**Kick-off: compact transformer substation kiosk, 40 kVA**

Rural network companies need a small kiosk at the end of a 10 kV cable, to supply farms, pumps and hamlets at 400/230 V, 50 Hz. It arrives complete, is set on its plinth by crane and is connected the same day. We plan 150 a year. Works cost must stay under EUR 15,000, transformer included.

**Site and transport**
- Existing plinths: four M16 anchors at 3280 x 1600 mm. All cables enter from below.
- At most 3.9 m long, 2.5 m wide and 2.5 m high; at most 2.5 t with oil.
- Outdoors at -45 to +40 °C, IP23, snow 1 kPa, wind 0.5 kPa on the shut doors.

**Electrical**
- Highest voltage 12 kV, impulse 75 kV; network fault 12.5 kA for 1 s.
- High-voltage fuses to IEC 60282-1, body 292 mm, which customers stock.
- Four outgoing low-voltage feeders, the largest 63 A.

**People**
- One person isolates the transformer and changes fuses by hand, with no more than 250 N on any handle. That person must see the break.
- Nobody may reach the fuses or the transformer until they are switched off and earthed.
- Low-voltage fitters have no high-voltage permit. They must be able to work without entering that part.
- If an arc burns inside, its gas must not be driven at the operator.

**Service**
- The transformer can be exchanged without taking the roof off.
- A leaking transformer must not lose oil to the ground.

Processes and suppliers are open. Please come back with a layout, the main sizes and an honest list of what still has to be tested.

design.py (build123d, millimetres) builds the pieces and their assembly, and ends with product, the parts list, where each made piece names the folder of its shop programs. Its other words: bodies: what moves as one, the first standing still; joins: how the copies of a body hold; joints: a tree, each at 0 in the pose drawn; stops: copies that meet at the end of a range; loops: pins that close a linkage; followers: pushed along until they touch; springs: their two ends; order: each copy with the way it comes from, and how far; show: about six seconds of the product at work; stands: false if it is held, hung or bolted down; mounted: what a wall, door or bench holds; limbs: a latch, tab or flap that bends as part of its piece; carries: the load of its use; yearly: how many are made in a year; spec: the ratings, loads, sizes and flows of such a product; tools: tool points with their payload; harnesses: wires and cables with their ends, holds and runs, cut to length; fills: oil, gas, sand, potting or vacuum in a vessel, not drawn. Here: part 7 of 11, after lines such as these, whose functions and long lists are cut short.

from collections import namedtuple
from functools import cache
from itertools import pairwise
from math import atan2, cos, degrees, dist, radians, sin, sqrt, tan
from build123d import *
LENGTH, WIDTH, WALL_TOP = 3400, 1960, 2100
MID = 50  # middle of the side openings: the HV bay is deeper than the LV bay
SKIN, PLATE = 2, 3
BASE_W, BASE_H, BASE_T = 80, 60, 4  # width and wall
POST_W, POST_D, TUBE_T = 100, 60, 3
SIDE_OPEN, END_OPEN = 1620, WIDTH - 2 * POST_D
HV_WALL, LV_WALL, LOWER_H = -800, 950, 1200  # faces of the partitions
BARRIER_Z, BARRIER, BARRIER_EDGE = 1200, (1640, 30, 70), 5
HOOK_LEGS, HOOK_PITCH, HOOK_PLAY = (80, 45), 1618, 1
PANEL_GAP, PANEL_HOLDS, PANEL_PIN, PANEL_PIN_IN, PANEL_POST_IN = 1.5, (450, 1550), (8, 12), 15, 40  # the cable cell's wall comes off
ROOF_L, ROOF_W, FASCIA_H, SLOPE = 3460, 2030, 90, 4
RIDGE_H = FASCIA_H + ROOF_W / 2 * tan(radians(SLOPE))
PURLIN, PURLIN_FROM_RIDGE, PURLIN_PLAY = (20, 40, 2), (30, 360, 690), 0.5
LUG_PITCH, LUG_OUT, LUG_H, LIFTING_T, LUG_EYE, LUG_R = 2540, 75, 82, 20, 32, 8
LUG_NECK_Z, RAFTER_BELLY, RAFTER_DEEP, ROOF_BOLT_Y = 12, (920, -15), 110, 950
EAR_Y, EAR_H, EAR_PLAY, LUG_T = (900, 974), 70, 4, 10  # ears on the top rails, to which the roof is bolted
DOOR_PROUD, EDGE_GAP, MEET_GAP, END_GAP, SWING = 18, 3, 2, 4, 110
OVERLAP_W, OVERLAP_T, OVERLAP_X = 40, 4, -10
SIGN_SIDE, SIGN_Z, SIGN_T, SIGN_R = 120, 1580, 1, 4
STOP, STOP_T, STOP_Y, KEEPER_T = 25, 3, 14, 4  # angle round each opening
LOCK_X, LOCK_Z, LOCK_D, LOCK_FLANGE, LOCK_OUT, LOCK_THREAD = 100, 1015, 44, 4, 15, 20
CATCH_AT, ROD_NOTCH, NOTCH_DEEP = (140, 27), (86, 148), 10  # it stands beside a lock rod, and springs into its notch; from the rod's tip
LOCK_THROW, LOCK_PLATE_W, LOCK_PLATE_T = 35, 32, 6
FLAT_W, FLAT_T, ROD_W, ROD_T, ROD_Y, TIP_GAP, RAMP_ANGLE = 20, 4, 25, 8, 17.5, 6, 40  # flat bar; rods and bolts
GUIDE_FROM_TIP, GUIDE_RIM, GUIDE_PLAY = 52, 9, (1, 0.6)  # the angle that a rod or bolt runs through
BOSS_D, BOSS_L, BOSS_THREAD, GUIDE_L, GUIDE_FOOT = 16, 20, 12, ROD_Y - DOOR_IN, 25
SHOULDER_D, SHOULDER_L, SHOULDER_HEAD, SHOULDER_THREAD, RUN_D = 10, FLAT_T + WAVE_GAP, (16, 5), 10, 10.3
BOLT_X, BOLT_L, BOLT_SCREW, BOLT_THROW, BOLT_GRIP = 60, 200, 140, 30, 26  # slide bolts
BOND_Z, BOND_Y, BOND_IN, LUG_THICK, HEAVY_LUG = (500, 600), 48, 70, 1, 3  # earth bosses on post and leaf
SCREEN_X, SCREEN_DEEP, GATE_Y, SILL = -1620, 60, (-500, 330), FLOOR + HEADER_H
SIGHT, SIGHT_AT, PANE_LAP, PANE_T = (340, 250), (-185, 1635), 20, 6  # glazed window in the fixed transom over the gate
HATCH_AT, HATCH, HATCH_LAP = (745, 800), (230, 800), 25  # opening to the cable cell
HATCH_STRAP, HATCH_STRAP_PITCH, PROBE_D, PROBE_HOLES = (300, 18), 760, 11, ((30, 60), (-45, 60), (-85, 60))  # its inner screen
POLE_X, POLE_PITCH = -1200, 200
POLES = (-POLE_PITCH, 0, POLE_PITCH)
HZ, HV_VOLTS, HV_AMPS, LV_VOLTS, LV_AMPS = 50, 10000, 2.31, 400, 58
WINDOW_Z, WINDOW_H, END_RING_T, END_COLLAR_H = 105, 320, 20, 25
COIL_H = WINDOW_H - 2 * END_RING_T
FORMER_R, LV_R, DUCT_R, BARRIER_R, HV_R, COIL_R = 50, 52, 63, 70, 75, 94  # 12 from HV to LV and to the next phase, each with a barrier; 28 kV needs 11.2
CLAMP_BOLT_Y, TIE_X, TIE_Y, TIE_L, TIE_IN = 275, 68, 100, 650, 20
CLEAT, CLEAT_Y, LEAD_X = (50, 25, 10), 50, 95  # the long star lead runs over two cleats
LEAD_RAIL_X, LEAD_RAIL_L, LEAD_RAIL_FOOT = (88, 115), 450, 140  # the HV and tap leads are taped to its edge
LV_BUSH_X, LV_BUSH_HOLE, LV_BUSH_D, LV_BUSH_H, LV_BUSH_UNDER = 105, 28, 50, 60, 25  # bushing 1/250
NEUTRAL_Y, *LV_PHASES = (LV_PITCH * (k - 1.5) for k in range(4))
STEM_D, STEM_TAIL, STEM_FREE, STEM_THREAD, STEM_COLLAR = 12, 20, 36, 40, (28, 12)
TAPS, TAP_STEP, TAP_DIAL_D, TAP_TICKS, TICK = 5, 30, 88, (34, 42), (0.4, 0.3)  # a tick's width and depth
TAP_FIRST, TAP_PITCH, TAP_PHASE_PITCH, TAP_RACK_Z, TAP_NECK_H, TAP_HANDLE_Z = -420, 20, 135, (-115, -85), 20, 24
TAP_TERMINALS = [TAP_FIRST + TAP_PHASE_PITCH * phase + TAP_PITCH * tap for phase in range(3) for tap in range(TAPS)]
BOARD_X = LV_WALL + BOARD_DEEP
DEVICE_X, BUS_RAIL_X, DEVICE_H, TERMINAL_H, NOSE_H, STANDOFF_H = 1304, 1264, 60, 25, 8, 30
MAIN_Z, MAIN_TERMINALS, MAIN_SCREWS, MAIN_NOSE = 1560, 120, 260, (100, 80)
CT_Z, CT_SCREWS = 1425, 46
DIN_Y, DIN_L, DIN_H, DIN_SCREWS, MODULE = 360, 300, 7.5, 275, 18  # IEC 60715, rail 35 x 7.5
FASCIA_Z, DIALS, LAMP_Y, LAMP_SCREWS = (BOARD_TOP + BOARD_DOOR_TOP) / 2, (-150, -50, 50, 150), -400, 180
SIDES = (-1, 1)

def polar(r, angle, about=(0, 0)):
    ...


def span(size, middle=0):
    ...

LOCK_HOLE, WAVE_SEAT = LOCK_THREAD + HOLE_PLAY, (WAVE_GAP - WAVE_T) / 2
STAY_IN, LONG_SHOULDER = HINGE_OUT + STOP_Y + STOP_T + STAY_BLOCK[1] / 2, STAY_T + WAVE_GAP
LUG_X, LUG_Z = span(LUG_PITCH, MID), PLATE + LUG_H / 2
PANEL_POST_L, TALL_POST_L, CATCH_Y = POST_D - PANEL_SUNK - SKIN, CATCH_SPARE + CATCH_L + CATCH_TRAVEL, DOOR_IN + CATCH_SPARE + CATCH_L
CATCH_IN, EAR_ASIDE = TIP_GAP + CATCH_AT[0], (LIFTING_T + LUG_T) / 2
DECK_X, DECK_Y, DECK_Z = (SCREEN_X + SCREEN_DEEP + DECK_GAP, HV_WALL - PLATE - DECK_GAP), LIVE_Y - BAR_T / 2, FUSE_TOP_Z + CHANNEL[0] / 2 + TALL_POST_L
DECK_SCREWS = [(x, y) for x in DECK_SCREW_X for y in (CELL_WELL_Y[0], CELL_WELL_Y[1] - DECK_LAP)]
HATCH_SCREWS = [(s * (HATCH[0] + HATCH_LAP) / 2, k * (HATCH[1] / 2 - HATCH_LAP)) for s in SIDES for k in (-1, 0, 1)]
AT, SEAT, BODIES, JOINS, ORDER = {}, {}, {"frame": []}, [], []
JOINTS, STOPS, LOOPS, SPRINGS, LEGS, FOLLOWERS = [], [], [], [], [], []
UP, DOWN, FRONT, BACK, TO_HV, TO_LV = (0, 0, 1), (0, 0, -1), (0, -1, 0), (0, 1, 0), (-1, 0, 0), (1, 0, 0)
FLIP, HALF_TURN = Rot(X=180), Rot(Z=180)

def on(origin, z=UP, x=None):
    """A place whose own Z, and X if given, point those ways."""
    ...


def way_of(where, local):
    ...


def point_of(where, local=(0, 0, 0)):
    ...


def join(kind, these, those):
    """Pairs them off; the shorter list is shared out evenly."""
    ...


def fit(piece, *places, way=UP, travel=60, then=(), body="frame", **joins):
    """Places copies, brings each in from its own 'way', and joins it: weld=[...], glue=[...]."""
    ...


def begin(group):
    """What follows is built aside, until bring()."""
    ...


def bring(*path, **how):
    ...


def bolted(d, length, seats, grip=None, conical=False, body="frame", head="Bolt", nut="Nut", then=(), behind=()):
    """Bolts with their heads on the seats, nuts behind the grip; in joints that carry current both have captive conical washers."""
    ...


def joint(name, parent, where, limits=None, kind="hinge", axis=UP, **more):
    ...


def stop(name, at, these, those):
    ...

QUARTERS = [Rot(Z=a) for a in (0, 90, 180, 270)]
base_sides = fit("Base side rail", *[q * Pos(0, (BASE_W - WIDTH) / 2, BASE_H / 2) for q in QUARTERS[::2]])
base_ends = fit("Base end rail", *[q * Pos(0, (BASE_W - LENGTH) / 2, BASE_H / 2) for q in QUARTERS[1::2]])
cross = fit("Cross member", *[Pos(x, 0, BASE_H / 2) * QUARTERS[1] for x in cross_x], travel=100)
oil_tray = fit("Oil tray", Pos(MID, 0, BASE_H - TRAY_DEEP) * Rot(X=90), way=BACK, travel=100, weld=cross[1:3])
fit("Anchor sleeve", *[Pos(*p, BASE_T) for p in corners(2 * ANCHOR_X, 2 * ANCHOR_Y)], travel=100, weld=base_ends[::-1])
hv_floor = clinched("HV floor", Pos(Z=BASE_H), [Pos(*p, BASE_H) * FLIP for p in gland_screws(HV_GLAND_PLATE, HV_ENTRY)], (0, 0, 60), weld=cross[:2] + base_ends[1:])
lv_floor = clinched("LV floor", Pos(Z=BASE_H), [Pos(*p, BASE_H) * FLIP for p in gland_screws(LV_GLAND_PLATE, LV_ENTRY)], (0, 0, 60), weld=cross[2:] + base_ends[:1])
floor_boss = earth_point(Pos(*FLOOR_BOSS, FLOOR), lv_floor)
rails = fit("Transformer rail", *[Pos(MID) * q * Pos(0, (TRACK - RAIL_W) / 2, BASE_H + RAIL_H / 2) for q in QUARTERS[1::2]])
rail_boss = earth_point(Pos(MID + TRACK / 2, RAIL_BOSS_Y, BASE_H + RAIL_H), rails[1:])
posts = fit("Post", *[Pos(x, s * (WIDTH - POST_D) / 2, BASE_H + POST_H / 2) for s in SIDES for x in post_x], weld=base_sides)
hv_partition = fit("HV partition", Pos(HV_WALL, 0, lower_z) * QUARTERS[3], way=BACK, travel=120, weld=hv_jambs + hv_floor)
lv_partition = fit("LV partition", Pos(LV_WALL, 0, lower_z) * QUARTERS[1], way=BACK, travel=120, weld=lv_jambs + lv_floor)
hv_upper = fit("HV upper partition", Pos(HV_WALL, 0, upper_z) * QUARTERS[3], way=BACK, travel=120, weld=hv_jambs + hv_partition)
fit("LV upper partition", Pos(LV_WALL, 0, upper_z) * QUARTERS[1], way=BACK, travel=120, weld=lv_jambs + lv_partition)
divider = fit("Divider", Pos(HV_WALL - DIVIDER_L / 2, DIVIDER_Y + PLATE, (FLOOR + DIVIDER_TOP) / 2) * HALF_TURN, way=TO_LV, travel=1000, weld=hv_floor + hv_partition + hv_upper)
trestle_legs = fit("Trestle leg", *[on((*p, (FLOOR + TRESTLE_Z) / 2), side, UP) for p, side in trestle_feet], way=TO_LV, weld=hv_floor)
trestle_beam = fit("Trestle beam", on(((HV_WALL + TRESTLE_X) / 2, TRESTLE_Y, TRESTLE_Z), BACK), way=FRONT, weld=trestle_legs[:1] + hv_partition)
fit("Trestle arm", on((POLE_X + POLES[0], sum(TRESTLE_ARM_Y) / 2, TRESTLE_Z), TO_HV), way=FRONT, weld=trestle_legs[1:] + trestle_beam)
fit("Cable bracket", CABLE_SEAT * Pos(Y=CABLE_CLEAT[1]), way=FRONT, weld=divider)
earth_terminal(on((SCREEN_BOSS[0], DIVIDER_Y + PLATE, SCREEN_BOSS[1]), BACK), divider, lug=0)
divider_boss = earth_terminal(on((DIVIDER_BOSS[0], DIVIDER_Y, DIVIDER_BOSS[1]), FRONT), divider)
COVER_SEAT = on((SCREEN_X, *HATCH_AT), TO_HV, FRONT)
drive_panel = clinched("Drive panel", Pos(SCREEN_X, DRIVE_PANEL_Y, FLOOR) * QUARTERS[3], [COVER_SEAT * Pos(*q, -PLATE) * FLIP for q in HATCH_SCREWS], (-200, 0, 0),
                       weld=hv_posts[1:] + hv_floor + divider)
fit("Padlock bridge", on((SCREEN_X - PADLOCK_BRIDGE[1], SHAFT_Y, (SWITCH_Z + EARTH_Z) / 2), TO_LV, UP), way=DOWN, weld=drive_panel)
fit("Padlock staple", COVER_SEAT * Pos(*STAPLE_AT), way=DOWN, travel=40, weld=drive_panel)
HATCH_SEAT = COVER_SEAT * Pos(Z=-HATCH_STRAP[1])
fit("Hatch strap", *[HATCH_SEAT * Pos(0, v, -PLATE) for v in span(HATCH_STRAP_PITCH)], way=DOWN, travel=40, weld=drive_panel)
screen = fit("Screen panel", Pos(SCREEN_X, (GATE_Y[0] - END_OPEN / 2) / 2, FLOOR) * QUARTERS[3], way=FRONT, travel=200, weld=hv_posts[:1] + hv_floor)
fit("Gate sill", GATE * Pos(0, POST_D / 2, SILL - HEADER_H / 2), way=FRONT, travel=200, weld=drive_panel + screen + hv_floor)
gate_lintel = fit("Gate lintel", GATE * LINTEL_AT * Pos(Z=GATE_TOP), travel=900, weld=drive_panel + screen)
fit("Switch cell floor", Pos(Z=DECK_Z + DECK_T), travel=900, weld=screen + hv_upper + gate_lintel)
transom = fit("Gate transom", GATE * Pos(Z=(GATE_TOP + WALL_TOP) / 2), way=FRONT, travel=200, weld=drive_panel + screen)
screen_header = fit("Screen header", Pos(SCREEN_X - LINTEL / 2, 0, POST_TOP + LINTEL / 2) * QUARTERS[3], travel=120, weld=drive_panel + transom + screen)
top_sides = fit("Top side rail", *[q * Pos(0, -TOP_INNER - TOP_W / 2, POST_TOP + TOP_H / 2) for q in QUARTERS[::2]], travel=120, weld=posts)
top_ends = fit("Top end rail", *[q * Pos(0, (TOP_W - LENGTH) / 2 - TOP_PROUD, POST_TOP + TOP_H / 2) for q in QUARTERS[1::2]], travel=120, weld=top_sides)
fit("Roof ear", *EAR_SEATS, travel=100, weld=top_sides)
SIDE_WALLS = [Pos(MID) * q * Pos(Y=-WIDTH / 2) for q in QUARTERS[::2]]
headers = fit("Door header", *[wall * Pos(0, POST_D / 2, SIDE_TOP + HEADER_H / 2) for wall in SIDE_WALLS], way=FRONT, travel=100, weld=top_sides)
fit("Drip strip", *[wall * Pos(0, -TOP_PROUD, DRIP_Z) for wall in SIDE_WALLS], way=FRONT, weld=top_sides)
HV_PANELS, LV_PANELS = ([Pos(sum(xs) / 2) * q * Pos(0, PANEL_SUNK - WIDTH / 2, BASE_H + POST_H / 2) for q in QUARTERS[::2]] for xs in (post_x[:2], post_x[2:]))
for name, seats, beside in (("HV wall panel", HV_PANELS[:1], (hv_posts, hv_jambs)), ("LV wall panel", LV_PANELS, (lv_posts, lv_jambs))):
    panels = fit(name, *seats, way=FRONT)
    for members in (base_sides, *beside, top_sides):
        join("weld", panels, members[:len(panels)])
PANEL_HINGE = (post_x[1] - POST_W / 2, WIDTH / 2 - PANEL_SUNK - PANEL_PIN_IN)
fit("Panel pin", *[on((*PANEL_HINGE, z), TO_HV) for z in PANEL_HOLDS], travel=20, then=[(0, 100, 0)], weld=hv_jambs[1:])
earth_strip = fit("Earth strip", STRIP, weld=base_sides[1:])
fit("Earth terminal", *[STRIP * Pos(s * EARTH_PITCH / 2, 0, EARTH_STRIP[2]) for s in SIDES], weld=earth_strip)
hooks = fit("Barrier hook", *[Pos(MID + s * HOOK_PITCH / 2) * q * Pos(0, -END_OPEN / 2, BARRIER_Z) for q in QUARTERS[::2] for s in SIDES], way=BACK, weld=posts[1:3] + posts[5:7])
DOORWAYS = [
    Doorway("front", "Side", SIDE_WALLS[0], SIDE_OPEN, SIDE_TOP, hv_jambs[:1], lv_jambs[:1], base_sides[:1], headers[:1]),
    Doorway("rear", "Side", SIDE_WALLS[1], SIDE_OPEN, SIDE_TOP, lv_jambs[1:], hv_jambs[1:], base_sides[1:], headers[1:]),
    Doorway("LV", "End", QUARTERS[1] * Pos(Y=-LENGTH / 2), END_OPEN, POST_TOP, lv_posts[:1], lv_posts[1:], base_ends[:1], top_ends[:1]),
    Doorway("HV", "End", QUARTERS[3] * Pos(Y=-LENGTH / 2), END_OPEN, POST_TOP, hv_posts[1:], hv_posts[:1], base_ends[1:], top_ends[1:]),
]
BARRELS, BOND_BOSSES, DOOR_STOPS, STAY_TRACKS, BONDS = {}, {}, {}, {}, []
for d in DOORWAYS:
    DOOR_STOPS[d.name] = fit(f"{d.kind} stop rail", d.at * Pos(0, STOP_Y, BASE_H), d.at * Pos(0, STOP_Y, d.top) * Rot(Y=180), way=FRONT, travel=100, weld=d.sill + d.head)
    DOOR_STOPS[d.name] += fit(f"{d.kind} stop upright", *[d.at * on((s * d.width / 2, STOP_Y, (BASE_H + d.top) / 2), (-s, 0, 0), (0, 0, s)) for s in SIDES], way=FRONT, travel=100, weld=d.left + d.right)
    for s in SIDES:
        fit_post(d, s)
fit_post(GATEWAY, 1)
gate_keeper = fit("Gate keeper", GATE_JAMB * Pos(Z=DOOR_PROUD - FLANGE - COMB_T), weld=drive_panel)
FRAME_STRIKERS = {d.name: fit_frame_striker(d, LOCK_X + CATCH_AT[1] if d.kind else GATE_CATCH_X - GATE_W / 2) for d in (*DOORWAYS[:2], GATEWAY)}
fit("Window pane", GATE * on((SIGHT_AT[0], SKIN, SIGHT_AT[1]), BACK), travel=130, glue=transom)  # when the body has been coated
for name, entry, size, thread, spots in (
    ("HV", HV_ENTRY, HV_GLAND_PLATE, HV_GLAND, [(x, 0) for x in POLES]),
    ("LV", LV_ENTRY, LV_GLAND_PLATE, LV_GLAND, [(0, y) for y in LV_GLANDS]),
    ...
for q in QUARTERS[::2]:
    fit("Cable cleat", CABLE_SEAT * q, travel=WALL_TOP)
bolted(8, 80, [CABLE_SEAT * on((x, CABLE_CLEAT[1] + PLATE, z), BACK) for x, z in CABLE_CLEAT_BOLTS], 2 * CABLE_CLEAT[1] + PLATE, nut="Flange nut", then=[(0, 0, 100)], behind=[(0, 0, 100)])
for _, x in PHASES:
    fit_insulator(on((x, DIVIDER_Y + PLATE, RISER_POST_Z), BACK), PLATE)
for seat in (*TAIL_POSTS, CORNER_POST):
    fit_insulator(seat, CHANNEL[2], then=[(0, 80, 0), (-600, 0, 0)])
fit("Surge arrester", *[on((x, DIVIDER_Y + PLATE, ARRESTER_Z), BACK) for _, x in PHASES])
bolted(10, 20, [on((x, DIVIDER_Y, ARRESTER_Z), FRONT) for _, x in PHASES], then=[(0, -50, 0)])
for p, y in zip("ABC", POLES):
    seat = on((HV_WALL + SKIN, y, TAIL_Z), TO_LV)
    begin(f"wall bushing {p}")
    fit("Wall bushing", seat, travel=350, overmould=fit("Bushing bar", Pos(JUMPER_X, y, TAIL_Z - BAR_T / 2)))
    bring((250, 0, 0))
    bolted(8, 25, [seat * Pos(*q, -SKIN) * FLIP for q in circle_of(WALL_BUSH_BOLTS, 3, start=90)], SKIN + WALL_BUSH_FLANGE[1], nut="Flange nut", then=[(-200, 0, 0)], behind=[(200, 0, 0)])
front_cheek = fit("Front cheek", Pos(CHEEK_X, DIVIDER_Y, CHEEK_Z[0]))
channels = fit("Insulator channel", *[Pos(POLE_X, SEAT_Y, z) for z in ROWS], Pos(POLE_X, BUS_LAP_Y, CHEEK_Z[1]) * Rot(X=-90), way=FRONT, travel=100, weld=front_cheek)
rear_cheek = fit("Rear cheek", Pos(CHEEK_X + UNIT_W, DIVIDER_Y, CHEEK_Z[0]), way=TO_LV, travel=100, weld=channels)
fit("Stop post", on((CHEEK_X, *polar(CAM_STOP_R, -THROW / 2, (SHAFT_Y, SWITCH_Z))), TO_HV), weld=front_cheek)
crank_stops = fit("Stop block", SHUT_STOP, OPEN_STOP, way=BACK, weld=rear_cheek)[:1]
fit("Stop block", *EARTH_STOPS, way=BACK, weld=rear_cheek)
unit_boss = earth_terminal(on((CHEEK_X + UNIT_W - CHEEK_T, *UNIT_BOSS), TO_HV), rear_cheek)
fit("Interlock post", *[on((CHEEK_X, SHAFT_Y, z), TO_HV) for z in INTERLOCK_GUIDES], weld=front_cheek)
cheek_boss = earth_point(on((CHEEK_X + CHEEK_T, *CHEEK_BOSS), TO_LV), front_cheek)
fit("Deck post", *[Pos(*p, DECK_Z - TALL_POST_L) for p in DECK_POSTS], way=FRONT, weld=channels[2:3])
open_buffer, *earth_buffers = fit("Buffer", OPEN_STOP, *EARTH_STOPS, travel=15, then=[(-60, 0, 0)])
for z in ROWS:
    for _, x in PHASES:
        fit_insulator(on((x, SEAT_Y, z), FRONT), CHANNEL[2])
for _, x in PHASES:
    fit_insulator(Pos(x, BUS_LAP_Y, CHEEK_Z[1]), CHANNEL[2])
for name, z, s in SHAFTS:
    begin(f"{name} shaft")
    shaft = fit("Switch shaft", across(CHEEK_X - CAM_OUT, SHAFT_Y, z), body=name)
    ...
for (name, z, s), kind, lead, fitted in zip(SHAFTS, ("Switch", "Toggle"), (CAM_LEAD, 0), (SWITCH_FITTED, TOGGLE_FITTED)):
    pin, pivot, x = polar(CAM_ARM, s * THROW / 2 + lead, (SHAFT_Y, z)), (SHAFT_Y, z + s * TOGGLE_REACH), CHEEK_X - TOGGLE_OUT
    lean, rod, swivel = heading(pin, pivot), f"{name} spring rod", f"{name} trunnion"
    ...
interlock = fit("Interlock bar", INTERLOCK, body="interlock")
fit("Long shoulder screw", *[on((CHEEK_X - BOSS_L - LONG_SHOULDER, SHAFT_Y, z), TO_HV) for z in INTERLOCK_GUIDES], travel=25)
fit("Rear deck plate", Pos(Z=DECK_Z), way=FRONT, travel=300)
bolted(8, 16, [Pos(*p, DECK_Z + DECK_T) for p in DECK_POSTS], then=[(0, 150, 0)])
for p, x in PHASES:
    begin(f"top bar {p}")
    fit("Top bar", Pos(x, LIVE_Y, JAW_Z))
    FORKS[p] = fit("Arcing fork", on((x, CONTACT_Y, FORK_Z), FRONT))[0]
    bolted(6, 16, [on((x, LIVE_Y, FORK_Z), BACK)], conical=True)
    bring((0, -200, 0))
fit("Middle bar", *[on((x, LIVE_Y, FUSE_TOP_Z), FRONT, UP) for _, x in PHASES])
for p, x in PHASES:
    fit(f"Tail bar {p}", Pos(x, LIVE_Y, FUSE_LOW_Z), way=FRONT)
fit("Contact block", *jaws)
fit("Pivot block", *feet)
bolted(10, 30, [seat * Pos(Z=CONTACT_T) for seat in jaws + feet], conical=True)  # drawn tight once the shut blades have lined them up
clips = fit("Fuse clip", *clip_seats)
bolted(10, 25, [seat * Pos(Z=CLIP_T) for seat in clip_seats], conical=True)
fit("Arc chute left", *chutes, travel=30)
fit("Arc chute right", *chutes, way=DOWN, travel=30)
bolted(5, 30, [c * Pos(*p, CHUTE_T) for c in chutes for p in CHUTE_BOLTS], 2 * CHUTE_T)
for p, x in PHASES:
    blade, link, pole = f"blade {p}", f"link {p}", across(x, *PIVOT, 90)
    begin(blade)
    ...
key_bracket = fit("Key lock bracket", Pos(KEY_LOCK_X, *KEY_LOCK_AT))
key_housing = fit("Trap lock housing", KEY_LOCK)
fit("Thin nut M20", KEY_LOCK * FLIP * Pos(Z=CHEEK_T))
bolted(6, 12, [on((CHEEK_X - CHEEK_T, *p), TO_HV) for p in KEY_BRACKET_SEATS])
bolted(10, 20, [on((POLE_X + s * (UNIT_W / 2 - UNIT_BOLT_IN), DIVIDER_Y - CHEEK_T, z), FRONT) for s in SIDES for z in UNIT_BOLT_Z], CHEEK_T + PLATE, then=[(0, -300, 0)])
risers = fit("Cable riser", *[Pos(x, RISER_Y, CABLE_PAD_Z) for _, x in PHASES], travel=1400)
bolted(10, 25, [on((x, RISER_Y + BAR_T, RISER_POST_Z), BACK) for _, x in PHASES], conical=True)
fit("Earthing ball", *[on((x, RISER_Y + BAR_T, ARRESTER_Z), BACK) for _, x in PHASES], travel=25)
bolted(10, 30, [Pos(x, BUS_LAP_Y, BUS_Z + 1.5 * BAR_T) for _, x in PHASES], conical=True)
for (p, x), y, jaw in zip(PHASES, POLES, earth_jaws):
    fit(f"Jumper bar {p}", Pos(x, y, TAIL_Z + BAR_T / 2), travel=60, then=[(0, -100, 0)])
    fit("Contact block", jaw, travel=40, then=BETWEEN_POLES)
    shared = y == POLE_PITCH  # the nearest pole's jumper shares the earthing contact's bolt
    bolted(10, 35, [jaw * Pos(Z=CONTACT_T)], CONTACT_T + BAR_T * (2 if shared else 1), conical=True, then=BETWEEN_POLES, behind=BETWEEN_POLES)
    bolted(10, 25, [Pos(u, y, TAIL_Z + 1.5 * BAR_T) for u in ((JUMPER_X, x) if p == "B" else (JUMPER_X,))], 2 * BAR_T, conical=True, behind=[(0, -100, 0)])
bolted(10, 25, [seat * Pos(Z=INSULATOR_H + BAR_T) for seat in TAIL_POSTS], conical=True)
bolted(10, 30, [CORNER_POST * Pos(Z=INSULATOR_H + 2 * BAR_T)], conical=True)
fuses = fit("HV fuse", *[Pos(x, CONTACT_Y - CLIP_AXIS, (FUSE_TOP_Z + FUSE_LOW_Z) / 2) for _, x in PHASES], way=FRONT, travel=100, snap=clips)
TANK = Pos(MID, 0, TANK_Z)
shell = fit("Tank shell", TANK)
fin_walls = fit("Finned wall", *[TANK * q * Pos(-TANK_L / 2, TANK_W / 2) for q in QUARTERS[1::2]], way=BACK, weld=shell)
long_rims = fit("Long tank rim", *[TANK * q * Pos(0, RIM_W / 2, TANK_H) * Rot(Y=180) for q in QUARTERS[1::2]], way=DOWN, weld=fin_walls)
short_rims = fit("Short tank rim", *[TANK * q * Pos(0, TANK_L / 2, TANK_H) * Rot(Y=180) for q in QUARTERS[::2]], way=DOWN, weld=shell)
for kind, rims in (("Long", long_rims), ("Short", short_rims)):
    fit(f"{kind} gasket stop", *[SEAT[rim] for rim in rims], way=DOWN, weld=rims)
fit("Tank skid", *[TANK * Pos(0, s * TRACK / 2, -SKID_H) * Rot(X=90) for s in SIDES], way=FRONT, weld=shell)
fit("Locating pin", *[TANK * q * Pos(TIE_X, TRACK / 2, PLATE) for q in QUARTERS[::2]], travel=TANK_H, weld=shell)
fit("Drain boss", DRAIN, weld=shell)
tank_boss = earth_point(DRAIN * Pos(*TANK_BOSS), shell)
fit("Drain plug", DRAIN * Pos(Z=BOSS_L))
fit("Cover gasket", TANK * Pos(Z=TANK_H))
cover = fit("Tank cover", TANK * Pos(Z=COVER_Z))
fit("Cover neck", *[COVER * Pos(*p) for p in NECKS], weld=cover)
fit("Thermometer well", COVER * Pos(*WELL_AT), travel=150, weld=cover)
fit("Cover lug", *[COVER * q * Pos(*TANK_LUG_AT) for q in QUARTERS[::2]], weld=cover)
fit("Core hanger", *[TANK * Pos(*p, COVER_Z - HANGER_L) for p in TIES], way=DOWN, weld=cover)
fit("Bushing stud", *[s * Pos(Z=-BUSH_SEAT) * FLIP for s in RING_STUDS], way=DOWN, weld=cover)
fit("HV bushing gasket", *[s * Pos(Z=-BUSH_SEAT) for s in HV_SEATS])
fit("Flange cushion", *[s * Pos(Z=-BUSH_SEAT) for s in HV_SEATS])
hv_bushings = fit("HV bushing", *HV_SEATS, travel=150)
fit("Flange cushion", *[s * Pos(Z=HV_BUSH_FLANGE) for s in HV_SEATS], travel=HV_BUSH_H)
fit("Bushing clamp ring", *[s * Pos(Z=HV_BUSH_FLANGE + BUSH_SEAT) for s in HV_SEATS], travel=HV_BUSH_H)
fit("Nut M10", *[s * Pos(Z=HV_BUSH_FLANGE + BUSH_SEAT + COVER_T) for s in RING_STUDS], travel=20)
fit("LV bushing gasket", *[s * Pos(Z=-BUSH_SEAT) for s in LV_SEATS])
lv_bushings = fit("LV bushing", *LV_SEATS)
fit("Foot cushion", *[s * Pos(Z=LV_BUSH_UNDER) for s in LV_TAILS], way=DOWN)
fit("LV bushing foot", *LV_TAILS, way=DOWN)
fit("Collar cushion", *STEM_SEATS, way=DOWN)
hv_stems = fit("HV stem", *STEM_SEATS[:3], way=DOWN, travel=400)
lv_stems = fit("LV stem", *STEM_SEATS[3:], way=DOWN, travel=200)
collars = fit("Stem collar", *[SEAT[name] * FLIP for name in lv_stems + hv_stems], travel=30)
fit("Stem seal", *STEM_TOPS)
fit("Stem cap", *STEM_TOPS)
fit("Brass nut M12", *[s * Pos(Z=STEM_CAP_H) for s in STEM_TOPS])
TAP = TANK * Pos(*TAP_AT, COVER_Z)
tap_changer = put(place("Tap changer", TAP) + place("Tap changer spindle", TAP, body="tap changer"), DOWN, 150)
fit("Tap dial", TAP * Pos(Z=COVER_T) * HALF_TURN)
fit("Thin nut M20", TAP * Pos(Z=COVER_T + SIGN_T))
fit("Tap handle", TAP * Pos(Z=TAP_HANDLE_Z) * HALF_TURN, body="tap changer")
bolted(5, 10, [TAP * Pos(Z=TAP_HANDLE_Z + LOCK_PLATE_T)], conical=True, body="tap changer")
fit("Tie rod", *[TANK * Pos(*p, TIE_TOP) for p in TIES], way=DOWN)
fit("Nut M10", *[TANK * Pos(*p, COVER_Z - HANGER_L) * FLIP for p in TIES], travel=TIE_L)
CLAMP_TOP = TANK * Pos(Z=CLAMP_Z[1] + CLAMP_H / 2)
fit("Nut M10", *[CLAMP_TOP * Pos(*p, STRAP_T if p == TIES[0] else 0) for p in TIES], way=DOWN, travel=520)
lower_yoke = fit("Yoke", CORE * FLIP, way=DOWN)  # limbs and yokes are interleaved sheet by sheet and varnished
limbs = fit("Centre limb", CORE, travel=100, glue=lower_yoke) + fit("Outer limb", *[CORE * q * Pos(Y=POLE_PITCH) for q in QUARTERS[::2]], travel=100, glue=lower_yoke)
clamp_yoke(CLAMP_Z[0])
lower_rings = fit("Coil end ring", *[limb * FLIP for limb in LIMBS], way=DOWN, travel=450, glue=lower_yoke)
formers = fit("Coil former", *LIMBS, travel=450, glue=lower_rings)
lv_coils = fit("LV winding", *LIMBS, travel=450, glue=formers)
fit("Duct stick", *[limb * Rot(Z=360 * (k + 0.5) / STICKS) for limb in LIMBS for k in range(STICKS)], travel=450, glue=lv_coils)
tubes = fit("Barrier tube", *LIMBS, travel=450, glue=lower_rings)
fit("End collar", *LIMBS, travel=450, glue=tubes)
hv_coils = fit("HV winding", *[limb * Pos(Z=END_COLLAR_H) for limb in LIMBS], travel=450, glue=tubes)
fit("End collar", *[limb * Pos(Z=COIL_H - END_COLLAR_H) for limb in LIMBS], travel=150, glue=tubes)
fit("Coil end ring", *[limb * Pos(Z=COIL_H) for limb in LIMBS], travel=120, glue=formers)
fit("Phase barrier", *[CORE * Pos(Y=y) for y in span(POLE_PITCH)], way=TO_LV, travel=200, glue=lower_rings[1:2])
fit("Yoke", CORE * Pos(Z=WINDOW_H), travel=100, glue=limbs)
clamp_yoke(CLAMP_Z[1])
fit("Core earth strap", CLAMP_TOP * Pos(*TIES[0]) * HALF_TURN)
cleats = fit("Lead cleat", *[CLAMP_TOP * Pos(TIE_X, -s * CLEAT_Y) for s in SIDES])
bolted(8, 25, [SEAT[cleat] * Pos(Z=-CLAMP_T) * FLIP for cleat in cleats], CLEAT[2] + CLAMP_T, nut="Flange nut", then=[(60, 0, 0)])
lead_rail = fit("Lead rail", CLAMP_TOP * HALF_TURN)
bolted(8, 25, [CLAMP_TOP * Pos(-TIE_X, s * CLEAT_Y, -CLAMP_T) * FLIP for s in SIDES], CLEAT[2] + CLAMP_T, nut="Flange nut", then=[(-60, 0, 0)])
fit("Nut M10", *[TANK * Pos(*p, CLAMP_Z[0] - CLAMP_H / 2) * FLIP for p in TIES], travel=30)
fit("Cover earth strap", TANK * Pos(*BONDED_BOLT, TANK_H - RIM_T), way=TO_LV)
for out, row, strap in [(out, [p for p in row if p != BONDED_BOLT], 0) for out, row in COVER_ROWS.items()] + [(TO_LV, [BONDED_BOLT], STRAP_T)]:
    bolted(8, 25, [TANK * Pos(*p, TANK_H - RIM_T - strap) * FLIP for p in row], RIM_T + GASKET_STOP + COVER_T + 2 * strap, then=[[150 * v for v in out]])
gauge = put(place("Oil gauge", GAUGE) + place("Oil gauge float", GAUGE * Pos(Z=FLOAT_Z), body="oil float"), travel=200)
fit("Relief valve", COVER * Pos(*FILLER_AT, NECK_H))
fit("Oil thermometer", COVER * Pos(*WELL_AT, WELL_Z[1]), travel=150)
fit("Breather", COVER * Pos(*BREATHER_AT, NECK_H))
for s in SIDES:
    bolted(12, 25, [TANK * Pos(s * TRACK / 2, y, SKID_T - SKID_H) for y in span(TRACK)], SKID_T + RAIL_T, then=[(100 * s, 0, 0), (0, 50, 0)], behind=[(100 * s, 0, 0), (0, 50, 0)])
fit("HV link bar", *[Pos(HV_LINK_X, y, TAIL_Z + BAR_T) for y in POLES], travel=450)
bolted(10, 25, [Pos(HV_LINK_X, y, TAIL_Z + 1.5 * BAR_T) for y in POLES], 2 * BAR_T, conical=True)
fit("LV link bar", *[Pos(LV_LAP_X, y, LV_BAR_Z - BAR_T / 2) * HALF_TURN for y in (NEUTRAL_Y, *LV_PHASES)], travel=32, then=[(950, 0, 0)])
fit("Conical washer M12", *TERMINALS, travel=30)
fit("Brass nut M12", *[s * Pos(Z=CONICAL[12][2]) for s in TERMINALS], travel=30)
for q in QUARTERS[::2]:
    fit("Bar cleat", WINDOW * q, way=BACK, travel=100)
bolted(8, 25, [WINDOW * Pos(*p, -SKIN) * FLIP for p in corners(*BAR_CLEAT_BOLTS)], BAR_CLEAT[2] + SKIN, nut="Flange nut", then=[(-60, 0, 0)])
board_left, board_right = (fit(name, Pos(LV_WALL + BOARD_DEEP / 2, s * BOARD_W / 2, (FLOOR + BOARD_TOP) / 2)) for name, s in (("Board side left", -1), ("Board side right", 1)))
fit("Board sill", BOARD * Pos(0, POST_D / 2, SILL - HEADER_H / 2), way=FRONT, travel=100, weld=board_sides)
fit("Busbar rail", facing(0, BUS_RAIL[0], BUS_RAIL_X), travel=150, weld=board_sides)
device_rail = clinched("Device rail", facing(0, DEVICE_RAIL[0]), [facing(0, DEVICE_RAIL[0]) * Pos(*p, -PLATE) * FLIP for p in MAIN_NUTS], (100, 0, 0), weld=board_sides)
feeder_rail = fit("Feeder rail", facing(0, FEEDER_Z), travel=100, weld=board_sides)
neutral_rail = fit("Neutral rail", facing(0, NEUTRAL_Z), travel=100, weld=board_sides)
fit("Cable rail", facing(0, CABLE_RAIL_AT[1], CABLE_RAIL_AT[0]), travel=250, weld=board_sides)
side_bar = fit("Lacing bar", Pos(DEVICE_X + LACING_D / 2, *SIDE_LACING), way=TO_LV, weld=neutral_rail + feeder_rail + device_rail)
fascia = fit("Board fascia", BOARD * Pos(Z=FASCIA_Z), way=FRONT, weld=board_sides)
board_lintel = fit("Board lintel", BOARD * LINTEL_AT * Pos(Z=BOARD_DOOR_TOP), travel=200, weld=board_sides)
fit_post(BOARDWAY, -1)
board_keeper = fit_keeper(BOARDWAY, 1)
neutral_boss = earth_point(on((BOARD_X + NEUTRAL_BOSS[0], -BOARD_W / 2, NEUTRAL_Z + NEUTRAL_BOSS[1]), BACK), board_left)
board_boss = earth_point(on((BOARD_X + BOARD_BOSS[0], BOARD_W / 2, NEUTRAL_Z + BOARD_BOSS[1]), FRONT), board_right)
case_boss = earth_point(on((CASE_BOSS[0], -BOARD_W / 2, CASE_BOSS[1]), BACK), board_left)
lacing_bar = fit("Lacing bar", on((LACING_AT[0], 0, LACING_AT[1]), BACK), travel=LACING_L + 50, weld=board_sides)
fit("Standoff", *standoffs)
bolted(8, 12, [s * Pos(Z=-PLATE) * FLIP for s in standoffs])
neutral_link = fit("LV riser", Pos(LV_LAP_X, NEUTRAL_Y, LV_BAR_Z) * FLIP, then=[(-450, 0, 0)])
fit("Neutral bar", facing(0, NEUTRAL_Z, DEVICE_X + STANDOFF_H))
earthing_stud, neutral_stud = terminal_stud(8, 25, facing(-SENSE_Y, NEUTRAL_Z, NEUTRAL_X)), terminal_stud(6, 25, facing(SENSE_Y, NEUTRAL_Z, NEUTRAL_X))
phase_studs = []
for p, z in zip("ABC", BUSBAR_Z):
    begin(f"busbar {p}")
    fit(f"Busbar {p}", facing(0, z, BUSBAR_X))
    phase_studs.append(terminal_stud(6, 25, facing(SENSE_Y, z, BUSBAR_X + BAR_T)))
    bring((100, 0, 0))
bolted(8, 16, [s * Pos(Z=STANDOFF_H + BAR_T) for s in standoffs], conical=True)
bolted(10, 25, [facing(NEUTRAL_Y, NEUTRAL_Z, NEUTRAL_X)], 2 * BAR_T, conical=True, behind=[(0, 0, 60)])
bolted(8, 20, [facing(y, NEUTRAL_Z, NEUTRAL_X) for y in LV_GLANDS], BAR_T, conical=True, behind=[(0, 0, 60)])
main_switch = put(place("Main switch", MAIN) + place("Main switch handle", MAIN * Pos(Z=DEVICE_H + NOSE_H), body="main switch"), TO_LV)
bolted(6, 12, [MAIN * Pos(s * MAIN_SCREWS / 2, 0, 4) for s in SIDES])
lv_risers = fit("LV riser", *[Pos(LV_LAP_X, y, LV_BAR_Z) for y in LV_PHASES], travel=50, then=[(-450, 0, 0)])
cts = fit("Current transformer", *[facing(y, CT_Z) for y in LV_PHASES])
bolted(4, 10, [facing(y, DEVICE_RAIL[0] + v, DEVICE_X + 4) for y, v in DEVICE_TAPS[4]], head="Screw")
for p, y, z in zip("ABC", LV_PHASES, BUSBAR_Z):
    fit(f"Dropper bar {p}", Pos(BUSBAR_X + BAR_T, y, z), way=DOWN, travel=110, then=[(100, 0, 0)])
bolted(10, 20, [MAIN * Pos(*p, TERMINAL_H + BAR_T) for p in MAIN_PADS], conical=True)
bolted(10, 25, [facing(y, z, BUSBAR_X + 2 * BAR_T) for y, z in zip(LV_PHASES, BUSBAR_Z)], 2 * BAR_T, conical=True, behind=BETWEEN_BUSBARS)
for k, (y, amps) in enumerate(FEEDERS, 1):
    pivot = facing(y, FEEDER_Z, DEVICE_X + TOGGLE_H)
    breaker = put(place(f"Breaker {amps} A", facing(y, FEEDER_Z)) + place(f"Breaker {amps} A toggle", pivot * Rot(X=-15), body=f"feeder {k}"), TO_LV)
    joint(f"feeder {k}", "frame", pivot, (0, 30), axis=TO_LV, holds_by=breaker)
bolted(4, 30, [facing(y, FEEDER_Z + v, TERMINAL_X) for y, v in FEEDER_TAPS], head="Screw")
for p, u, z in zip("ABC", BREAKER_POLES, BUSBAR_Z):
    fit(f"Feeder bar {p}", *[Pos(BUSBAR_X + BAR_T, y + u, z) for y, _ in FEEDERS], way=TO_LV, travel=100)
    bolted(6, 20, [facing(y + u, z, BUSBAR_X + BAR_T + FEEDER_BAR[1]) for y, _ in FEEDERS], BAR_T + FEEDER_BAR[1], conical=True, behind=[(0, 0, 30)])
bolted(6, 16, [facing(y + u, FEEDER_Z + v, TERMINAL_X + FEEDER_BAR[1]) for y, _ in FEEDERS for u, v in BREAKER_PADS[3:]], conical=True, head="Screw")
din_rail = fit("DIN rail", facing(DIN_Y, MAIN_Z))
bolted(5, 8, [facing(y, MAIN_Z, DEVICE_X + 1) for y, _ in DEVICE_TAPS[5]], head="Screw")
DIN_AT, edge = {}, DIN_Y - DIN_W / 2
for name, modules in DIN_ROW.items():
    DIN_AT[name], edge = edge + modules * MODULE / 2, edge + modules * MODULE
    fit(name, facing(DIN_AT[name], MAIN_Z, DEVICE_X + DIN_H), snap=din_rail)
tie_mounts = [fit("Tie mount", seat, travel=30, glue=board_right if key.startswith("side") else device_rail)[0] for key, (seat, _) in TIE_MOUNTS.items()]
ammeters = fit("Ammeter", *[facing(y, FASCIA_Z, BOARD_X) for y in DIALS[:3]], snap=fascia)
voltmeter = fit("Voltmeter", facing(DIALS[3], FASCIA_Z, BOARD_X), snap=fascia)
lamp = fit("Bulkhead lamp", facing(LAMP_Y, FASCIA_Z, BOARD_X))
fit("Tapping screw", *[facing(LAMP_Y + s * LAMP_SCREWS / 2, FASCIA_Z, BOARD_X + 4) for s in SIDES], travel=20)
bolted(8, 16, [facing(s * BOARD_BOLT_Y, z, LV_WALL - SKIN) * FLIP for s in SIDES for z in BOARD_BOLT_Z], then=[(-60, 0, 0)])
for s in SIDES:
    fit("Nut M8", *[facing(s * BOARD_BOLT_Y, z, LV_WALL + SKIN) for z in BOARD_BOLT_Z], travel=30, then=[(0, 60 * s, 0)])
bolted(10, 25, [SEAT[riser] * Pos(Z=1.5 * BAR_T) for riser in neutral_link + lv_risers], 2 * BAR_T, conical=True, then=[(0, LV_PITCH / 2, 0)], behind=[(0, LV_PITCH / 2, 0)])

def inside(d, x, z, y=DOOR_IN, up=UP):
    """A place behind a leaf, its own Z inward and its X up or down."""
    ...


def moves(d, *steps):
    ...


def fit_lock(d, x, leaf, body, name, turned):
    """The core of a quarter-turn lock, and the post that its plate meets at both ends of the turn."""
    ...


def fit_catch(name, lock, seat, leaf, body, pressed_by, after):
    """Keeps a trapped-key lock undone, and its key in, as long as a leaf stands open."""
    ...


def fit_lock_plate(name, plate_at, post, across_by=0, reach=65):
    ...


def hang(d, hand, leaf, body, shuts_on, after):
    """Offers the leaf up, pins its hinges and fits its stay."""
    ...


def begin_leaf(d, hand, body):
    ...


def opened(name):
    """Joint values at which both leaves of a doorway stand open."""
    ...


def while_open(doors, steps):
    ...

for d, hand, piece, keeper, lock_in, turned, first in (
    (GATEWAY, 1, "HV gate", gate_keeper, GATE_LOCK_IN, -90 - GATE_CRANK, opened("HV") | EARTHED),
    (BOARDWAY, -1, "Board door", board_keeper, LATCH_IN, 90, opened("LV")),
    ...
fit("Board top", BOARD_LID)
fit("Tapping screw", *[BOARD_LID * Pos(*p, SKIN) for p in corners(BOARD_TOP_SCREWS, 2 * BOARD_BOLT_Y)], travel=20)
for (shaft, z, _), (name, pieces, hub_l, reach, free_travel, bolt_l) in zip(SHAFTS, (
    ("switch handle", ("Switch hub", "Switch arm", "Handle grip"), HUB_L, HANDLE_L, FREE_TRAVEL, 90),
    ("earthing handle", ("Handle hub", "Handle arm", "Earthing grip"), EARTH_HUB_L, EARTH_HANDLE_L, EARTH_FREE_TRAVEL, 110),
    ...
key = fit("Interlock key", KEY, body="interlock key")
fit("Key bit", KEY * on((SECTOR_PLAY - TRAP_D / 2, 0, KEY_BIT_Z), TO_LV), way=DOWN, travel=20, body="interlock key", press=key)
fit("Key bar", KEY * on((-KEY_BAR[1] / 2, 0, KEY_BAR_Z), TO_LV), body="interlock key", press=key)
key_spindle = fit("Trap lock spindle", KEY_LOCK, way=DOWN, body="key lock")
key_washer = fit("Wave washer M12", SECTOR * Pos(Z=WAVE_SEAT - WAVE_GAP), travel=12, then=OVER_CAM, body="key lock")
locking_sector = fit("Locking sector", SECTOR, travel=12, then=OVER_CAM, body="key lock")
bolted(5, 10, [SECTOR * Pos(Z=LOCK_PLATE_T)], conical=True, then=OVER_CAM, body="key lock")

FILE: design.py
for d in DOORWAYS:
    left, right, lock = f"{d.name} left door", f"{d.name} right door", f"{d.name} lock"
    ends = (("lower", -1, BASE_H + TIP_GAP), ("upper", 1, d.top - TIP_GAP))
    seal = fit(f"{d.kind} door seal", d.at * Pos(0, STOP_Y, (BASE_H + d.top) / 2), way=FRONT, glue=DOOR_STOPS[d.name])
    leaf, _ = begin_leaf(d, -1, left)
    for piece, from_tip in (("Slide guide", GUIDE_FROM_TIP), ("Guide post", BOLT_SCREW)):
        fit(piece, *[inside(d, -BOLT_X, tip - s * from_tip, up=(0, 0, -s)) for _, s, tip in ends], body=left, weld=leaf)
    if d.kind == "Side":
        striker = fit("Catch striker", d.at * Pos(Z=BASE_H + CATCH_IN), way=BACK, body=left, weld=leaf)
    hang(d, -1, leaf, left, seal, {name: value for name, value in opened(d.name).items() if name != left})
    for end, s, tip in ends:
        name, seat, out = f"{d.name} {end} bolt", inside(d, -BOLT_X, tip, ROD_Y, (0, 0, -s)), moves(d, (300, 0, 0), (0, -300, 0))
        bolt = fit("Slide bolt", seat, way=TO_LV, travel=GUIDE_FROM_TIP + FLAT_T, then=moves(d, (0, 5, 0), (0, 0, -100 * s)) + out, body=name)
        washer = fit("Wave washer M10", seat * Pos(BOLT_SCREW, 0, FLAT_T + WAVE_SEAT), travel=10, then=out, body=left)
        screws = fit("Shoulder screw", seat * Pos(BOLT_SCREW, 0, SHOULDER_L), travel=15, then=out, body=left)
        joint(name, left, seat, (0, BOLT_THROW), "slide", TO_LV, holds_by=washer + bolt)
        for at in (0, BOLT_THROW):
            stop(name, at, bolt, screws)
    leaf, middle = begin_leaf(d, 1, right)
    fit(f"{d.kind} overlap strip", d.at * Pos(OVERLAP_X, -DOOR_PROUD, (BASE_H + d.top) / 2), way=FRONT, body=right, weld=leaf)
    fit("Rod guide", *[inside(d, LOCK_X, tip - s * GUIDE_FROM_TIP, up=(0, 0, -s)) for _, s, tip in ends], body=right, weld=leaf)
    core = fit_lock(d, LOCK_X, leaf, right, lock, 0)
    if d.kind == "Side":  # one catch senses the left leaf and one the frame; either of them stops both rods
        for (_, s, tip), catch, pressed_by in zip(ends, ("catch", "frame catch"), (striker, FRAME_STRIKERS[d.name])):
            fit_catch(f"{lock} {catch}", lock, inside(d, LOCK_X + s * CATCH_AT[1], tip - s * CATCH_AT[0]), leaf, right, pressed_by, {})
    fit_lock_plate(*core)
    fit("Warning sign", middle * Pos(Z=SIGN_Z), way=FRONT, body=right, glue=leaf)
    hung, out = len(ORDER) + 1, moves(d, (-220, 0, 0), (0, -300, 0)) if d.name == "HV" else []
    hang(d, 1, leaf, right, seal, {lock: 90})
    for end, s, tip in ends:
        name, eye_z, guide_z, lane = f"{d.name} {end} rod", LOCK_Z + s * LOCK_THROW, tip - s * GUIDE_FROM_TIP, 0 if d.kind == "End" else 100
        eye, guide = (inside(d, LOCK_X, z, ROD_Y, (0, 0, s)) for z in (eye_z, guide_z))
        rod, aslant = d.kind if s > 0 else {"Side": "Lower side", "End": "Lower"}[d.kind], 2  # it is fed into its guide aslant, past the spindle
        fit(f"{rod} lock rod", eye, way=(*polar(-1, aslant), 0), travel=GUIDE_FROM_TIP + FLAT_T, then=moves(d, (0, 36 + lane, 0), (0, 0, -200 - 400 * s)) + out, body=name)
        ORDER[-1]["turn"] = {"at": point_of(guide), "axis": way_of(guide, UP), "angle": aslant}
        fit("Long shoulder screw", eye * Pos(Z=LONG_SHOULDER), travel=20, then=moves(d, (0, 0, d.top - 200 - eye_z), (0, 25 + lane, 0)) + out, body=lock)
        fit("Thin nut M8", eye * Pos(Z=-LOCK_PLATE_T) * FLIP, travel=8, then=moves(d, (50, 0, 0), (0, 53 + lane, 0)) + out, body=lock)
        joint(name, lock, eye)
        LOOPS.append({"between": [name, right], "type": "slot", "at": point_of(guide, (0, 0, ROD_T / 2)), "axis": way_of(guide, UP), "along": UP})
    if out:
        while_open((left, f"{d.name} lower bolt", f"{d.name} upper bolt"), ORDER[hung:])
for wall, pair in zip(SIDE_WALLS, (hooks[:2], hooks[2:])):
    fit("Barrier", wall * Pos(0, POST_D + FLAT_T + HOOK_PLAY + BARRIER[1] / 2, BARRIER_Z), travel=100, then=[way_of(wall, (0, 100, 0))], rests=pair)

# ---------------------------------------------------------------- Roof: welded and coated by itself, and bolted on when the equipment is in
ROOF = Pos(Z=WALL_TOP)
begin("roof")
eaves = fit("Eave", ROOF * Pos(Y=-ROOF_W / 2)) + fit("Rear eave", ROOF * HALF_TURN * Pos(Y=-ROOF_W / 2))
gables = fit("Gable", *[ROOF * q * Pos(-ROOF_L / 2) for q in QUARTERS[::2]], travel=120)
rafters = fit("Rafter", ROOF * Pos(MID - PLATE / 2), ROOF * Pos(HV_WALL), ROOF * Pos(LV_WALL) * HALF_TURN, travel=120)
rafters += fit("Lifting rafter", *[ROOF * Pos(x) for x in LUG_X], travel=120)
roof_sheets = []
for q, eave, face_up, way in zip(QUARTERS[::2], eaves, (Pos(), Pos(Z=SKIN) * Rot(Y=180)), (UP, DOWN)):
    join("weld", gables + rafters, [eave])
    slope = ROOF * q * Pos(Z=RIDGE_H) * Rot(X=SLOPE)
    purlins = [fit("Purlin", slope * Pos(0, -run, -PURLIN[1] / 2), weld=gables + rafters)[0] for run in PURLIN_FROM_RIDGE]
    roof_sheets += fit("Roof sheet", slope * face_up, way=way, weld=gables + rafters + purlins + [eave] + roof_sheets)
bring((0, 0, 300))
first_inside = len(ORDER)
for s in SIDES:  # these four carry the kiosk on the crane
    for x, out in zip(LUG_X, ([(0, WIDTH, 0)], [(LENGTH / 2, 0, 0)])):
        way_out = [(0, -150 * s, 0), (0, 0, -190), *out]
        bolted(16, 50, [on((x - LIFTING_T / 2, s * ROOF_BOLT_Y, WALL_TOP + LUG_Z), TO_HV)], LIFTING_T + LUG_T, then=way_out, behind=way_out)

# ---------------------------------------------------------------- The switch cell and the cable cell are shut
THROUGH_GATE = [(0, 0, -120), (-1000, 0, 0)]
fit("Front deck plate", Pos(Z=DECK_Z), way=FRONT, travel=150, then=THROUGH_GATE)
bolted(5, 12, [Pos(*p, DECK_Z) * FLIP for p in DECK_SCREWS], head="Screw", then=THROUGH_GATE)
begin("cable wall")
PANEL_BOLTS = [on((SCREEN_X + PANEL_POST_IN, END_OPEN / 2 - PLATE, z), FRONT) for z in PANEL_HOLDS]
fit("Panel post", *[seat * Pos(Z=-PLATE - PANEL_POST_L) for seat in PANEL_BOLTS], weld=fit("Cable wall panel", HV_PANELS[1], way=FRONT))
bring((-15, 0, 0), (0, 100, 0), turn={"at": [PANEL_HINGE[0] - SKIN, PANEL_HINGE[1], 0], "axis": DOWN, "angle": 6})
for seat, z in zip(PANEL_BOLTS, PANEL_HOLDS):
    bolted(8, 12, [seat], then=[(0, -100, 0), (0, 0, HATCH_AT[1] - z), (-200, 0, 0)])
fit("Hatch screen", HATCH_SEAT, travel=150)
bolted(5, 12, [HATCH_SEAT * Pos(0, v, PANE_T) for v in span(HATCH_STRAP_PITCH)], head="Screw", then=[(-150, 0, 0)])
cable_cover = fit("Cable cover", COVER_SEAT, travel=150)  # the cable stays live whatever the switch does: it is isolated and earthed at its feeding end
fit("Earth screw M6", *[COVER_SEAT * Pos(*q, SKIN) for q in HATCH_SCREWS], travel=14)
fit("Warning sign", Pos(SCREEN_X - SKIN, *HATCH_AT) * QUARTERS[3], way=FRONT, travel=150, glue=cable_cover)
STAND_OPEN = {name: [s * WIDTH, -WIDTH, 0] for s, end in zip(SIDES, ("HV", "LV")) for body, names in BODIES.items() if body.startswith(end) for name in names}
for step in ORDER[first_inside:]:
    if "put" in step and "turn" not in step:
        step["aside"] = STAND_OPEN


# ================================================================ Wiring
# Supplies and what they feed:
#   10 kV, 2.31 A: site cables - risers (arresters to earth) - switch - 8 A fuses - wall bushings - HV windings, in star through the tap changer.
#   400/230 V, 58 A: LV windings - link bars - main switch, which trips at that current - current transformers - busbars - four feeder breakers; the neutral bar is earthed.
#   400 V, 6 A breaker: meter and voltmeter.  5 A: each current transformer - meter - ammeter.  230 V, 16 A breaker: lamp and socket.
HARNESSES = []
EARTH, PHASE_COLOURS = "green-yellow", ("brown", "black", "grey")


def lug(boss, out):
    """A ring lug under the bolt of an earth boss."""
    length, thread = {"Earth post": (TALL_POST_L, 8), "Earth boss": (BOSS_L, 8), "Sems bolt M12x25": (-HEAVY_LUG, 12)}[boss.rpartition("-")[0]]
    return {"on": boss, "by": f"ring M{thread}", "at": point_of(SEAT[boss], (0, 0, length)), "out": out, "row": way_of(SEAT[boss], UP)}


def bond(name, a, b, length, through, mm2, after):
    HARNESSES.append({"name": f"{name} bond", "after": after, "ends": {"a": a, "b": b}, "runs": [["a", length, *through, "b"]], "wires": [["PE", "a.1", "b.1", f"{mm2} mm2 flex {EARTH}"]]})


def clamp_end(copy, at, out, pitch, by="ferrule"):
    return {"on": copy, "by": by, "at": list(at), "out": out, "row": BACK, "pitch": pitch}


def dressed(*via):
    return {"via": list(via), "dressed": True}


for body, d, hand, on_post, on_leaf in BONDS:
    bond(body, lug(on_post, DOWN), lug(on_leaf, DOWN), 280, [point_of(d.at, (hand * (d.width / 2 - 50), 40, BOND_Z[0] - 85))], 6, f"@{body}")
bond("Tank", lug(tank_boss[0], TO_LV), lug(rail_boss[0], BACK), 192, [], 16, "HV link bar-1")
bond("Earthing shaft", lug(cheek_boss[0], FRONT), lug(shaft_boss[0], TO_HV), 250, [], 35, "@key lock")  # behind the fuses
bond("Switch unit", lug(unit_boss[0], DOWN), lug(divider_boss[0], UP), 150, [], 70, "Cable riser-1")  # 180 A/mm2 at 12.5 kA
bond("Board", lug(case_boss[0], TO_HV), lug(floor_boss[0], TO_LV), 155, [], 16, "@LV board")
bond("Neutral", earthing_stud | {"out": DOWN}, lug(neutral_boss[0], UP), 138, [], 16, lamp[0])

STAR_HOLDS = {f"cleat{k}": {"by": "tape", "on": cleat, "at": point_of(SEAT[cleat], (LEAD_X - TIE_X, 0, CLEAT[2] + 4.5)), "along": FRONT} for k, cleat in enumerate(cleats, 1)}
OVER_CLEATS = [point_of(CLAMP_TOP, (LEAD_X, POLE_PITCH - 40, CLEAT[2])), "cleat1", 2 * CLEAT_Y, "cleat2", 169]
LEADS = {"A": ((152, 85), (190, 180), 342, 309), "B": ((152, 85), (190, 164), 283, 324), "C": ((152, 85), (190, 164), 305, 277)}  # HV and tap lead below and above the rail, LV and star lead


def on_lead_rail(y, r):
    return {"rail": {"by": "tape", "on": lead_rail[0], "at": point_of(CLAMP_TOP, (-LEAD_RAIL_X[1] - r, y, CLEAT[2] / 2)), "along": UP}}


for k, (p, y) in enumerate(zip("ABC", POLES)):
    hv_lead, tap_lead, lv_lead, star_lead = LEADS[p]
    top, side = WINDOW_Z + END_RING_T + COIL_H, 40 if k < 2 else -40
    HARNESSES.append({
        "name": f"HV lead {p}", "after": "@core and coils",
        "ends": {"coil": clamp_end(hv_coils[k], point_of(TANK, (-COIL_R, y, top - END_COLLAR_H - 10)), TO_HV, 5, "lead"),
                 "stem": clamp_end(hv_stems[k], point_of(SEAT[hv_stems[k]], (0, 0, -STEM_TAIL)), DOWN, 5, "weld")},
        "holds": on_lead_rail(y, 3),
        "runs": [dressed("coil", hv_lead[0], point_of(TANK, (-120, y, top)), "rail", hv_lead[1], point_of(TANK, (-92, y, top + 135)), "stem") | {"cover": "brown sleeve"}],
        "wires": [[f"HV {p}", "coil.1", "stem.1", "2.5 mm2 paper brown", HV_AMPS]],
    })
    HARNESSES.append({
        "name": f"Tap leads {p}", "after": "@core and coils",
        "ends": {"coil": clamp_end(hv_coils[k], point_of(TANK, (-sqrt(COIL_R ** 2 - side ** 2), y + side, top - END_COLLAR_H - 45)), TO_HV, 4, "lead") | {"row": UP},
                 "rack": clamp_end(tap_changer[0], point_of(TAP, (-3, TAP_TERMINALS[TAPS * k + TAPS // 2], TAP_RACK_Z[0] - 5)), TO_HV, TAP_PITCH, "solder")},
        "holds": on_lead_rail(y + side, 4.5),
        "runs": [dressed("coil", tap_lead[0], point_of(TANK, (-120, y + side, top - 30)), "rail", tap_lead[1], point_of(TANK, (-85, y + side, top + 150)), "rack") | {"cover": "brown sleeve"}],
        "wires": [[f"tap {p}{n}", f"coil.{n}", f"rack.{n}", "1 mm2 paper brown", HV_AMPS] for n in range(1, TAPS + 1)],
    })
    start, finish = (clamp_end(lv_coils[k], point_of(TANK, (LV_R + 4, y + s * 10, top + 1)), (0.8, 0, 0.6), 10, "lead") for s in (1, -1))
    HARNESSES.append({
        "name": f"LV lead {p}", "after": "@core and coils",
        "ends": {"coil": start, "stem": clamp_end(lv_stems[k + 1], point_of(SEAT[lv_stems[k + 1]], (0, 0, -STEM_TAIL)), DOWN, 10, "weld")},
        "runs": [dressed("coil", lv_lead, point_of(TANK, (105, y + 10, top + 6)), point_of(TANK, (130, y + 10, top + 45)), point_of(TANK, (LV_BUSH_X, LV_PHASES[k], top + 180)), "stem")],
        "wires": [[f"L{k + 1}", "coil.1", "stem.1", "25 mm2 paper brown", LV_AMPS]],
    })
    HARNESSES.append({
        "name": f"Star lead {p}", "after": "@core and coils",
        "ends": {"coil": finish, "stem": clamp_end(lv_stems[0] if k == 1 else collars[0], point_of(SEAT[lv_stems[0]], (0, 10 * (k - 1), -STEM_TAIL if k == 1 else -STEM_COLLAR[1])), DOWN, 10, "weld")},
        "holds": STAR_HOLDS if k == 2 else {},
        "runs": [dressed("coil", star_lead, point_of(TANK, (105, y - 10, top + 6)), point_of(TANK, (130, y - 10, top + 45)), *(OVER_CLEATS if k == 2 else ()),
                         point_of(TANK, (100, NEUTRAL_Y + 14 * (k - 1), top + 170 - 20 * k)), "stem")],
        "wires": [["N", "coil.1", "stem.1", "25 mm2 paper blue", LV_AMPS]],
    })

DIN_FACE = DEVICE_X + DIN_H + 25
metering_ends = {
    **{f"l{k}": stud | {"out": BACK} for k, stud in enumerate(phase_studs, 1)},
    "pen": neutral_stud | {"out": UP},
    **{f"ct{k}": clamp_end(ct, (DEVICE_X + 48, y, CT_Z - 15), DOWN, 12) for k, (ct, y) in enumerate(zip(cts, LV_PHASES), 1)},
    **{f"dial{k}": clamp_end(dial, (BOARD_X - 45, y, FASCIA_Z), TO_HV, 16) for k, (dial, y) in enumerate(zip(ammeters + voltmeter, DIALS), 1)},
    "lamp": clamp_end(lamp[0], (BOARD_X, LAMP_Y, FASCIA_Z), TO_HV, 6),
    **{f"{short}_{face}": clamp_end(f"{name}-1", (DIN_FACE, DIN_AT[name], MAIN_Z + s * 45), (0, 0, s), pitch)
       for short, name, pitch in (("mcb", "Meter breaker", MODULE), ("kwh", "Energy meter", 9), ("light", "Lighting breaker", MODULE), ("socket", "Service socket", 14))
       for face, s in (("in", -1), ("out", 1))},
}
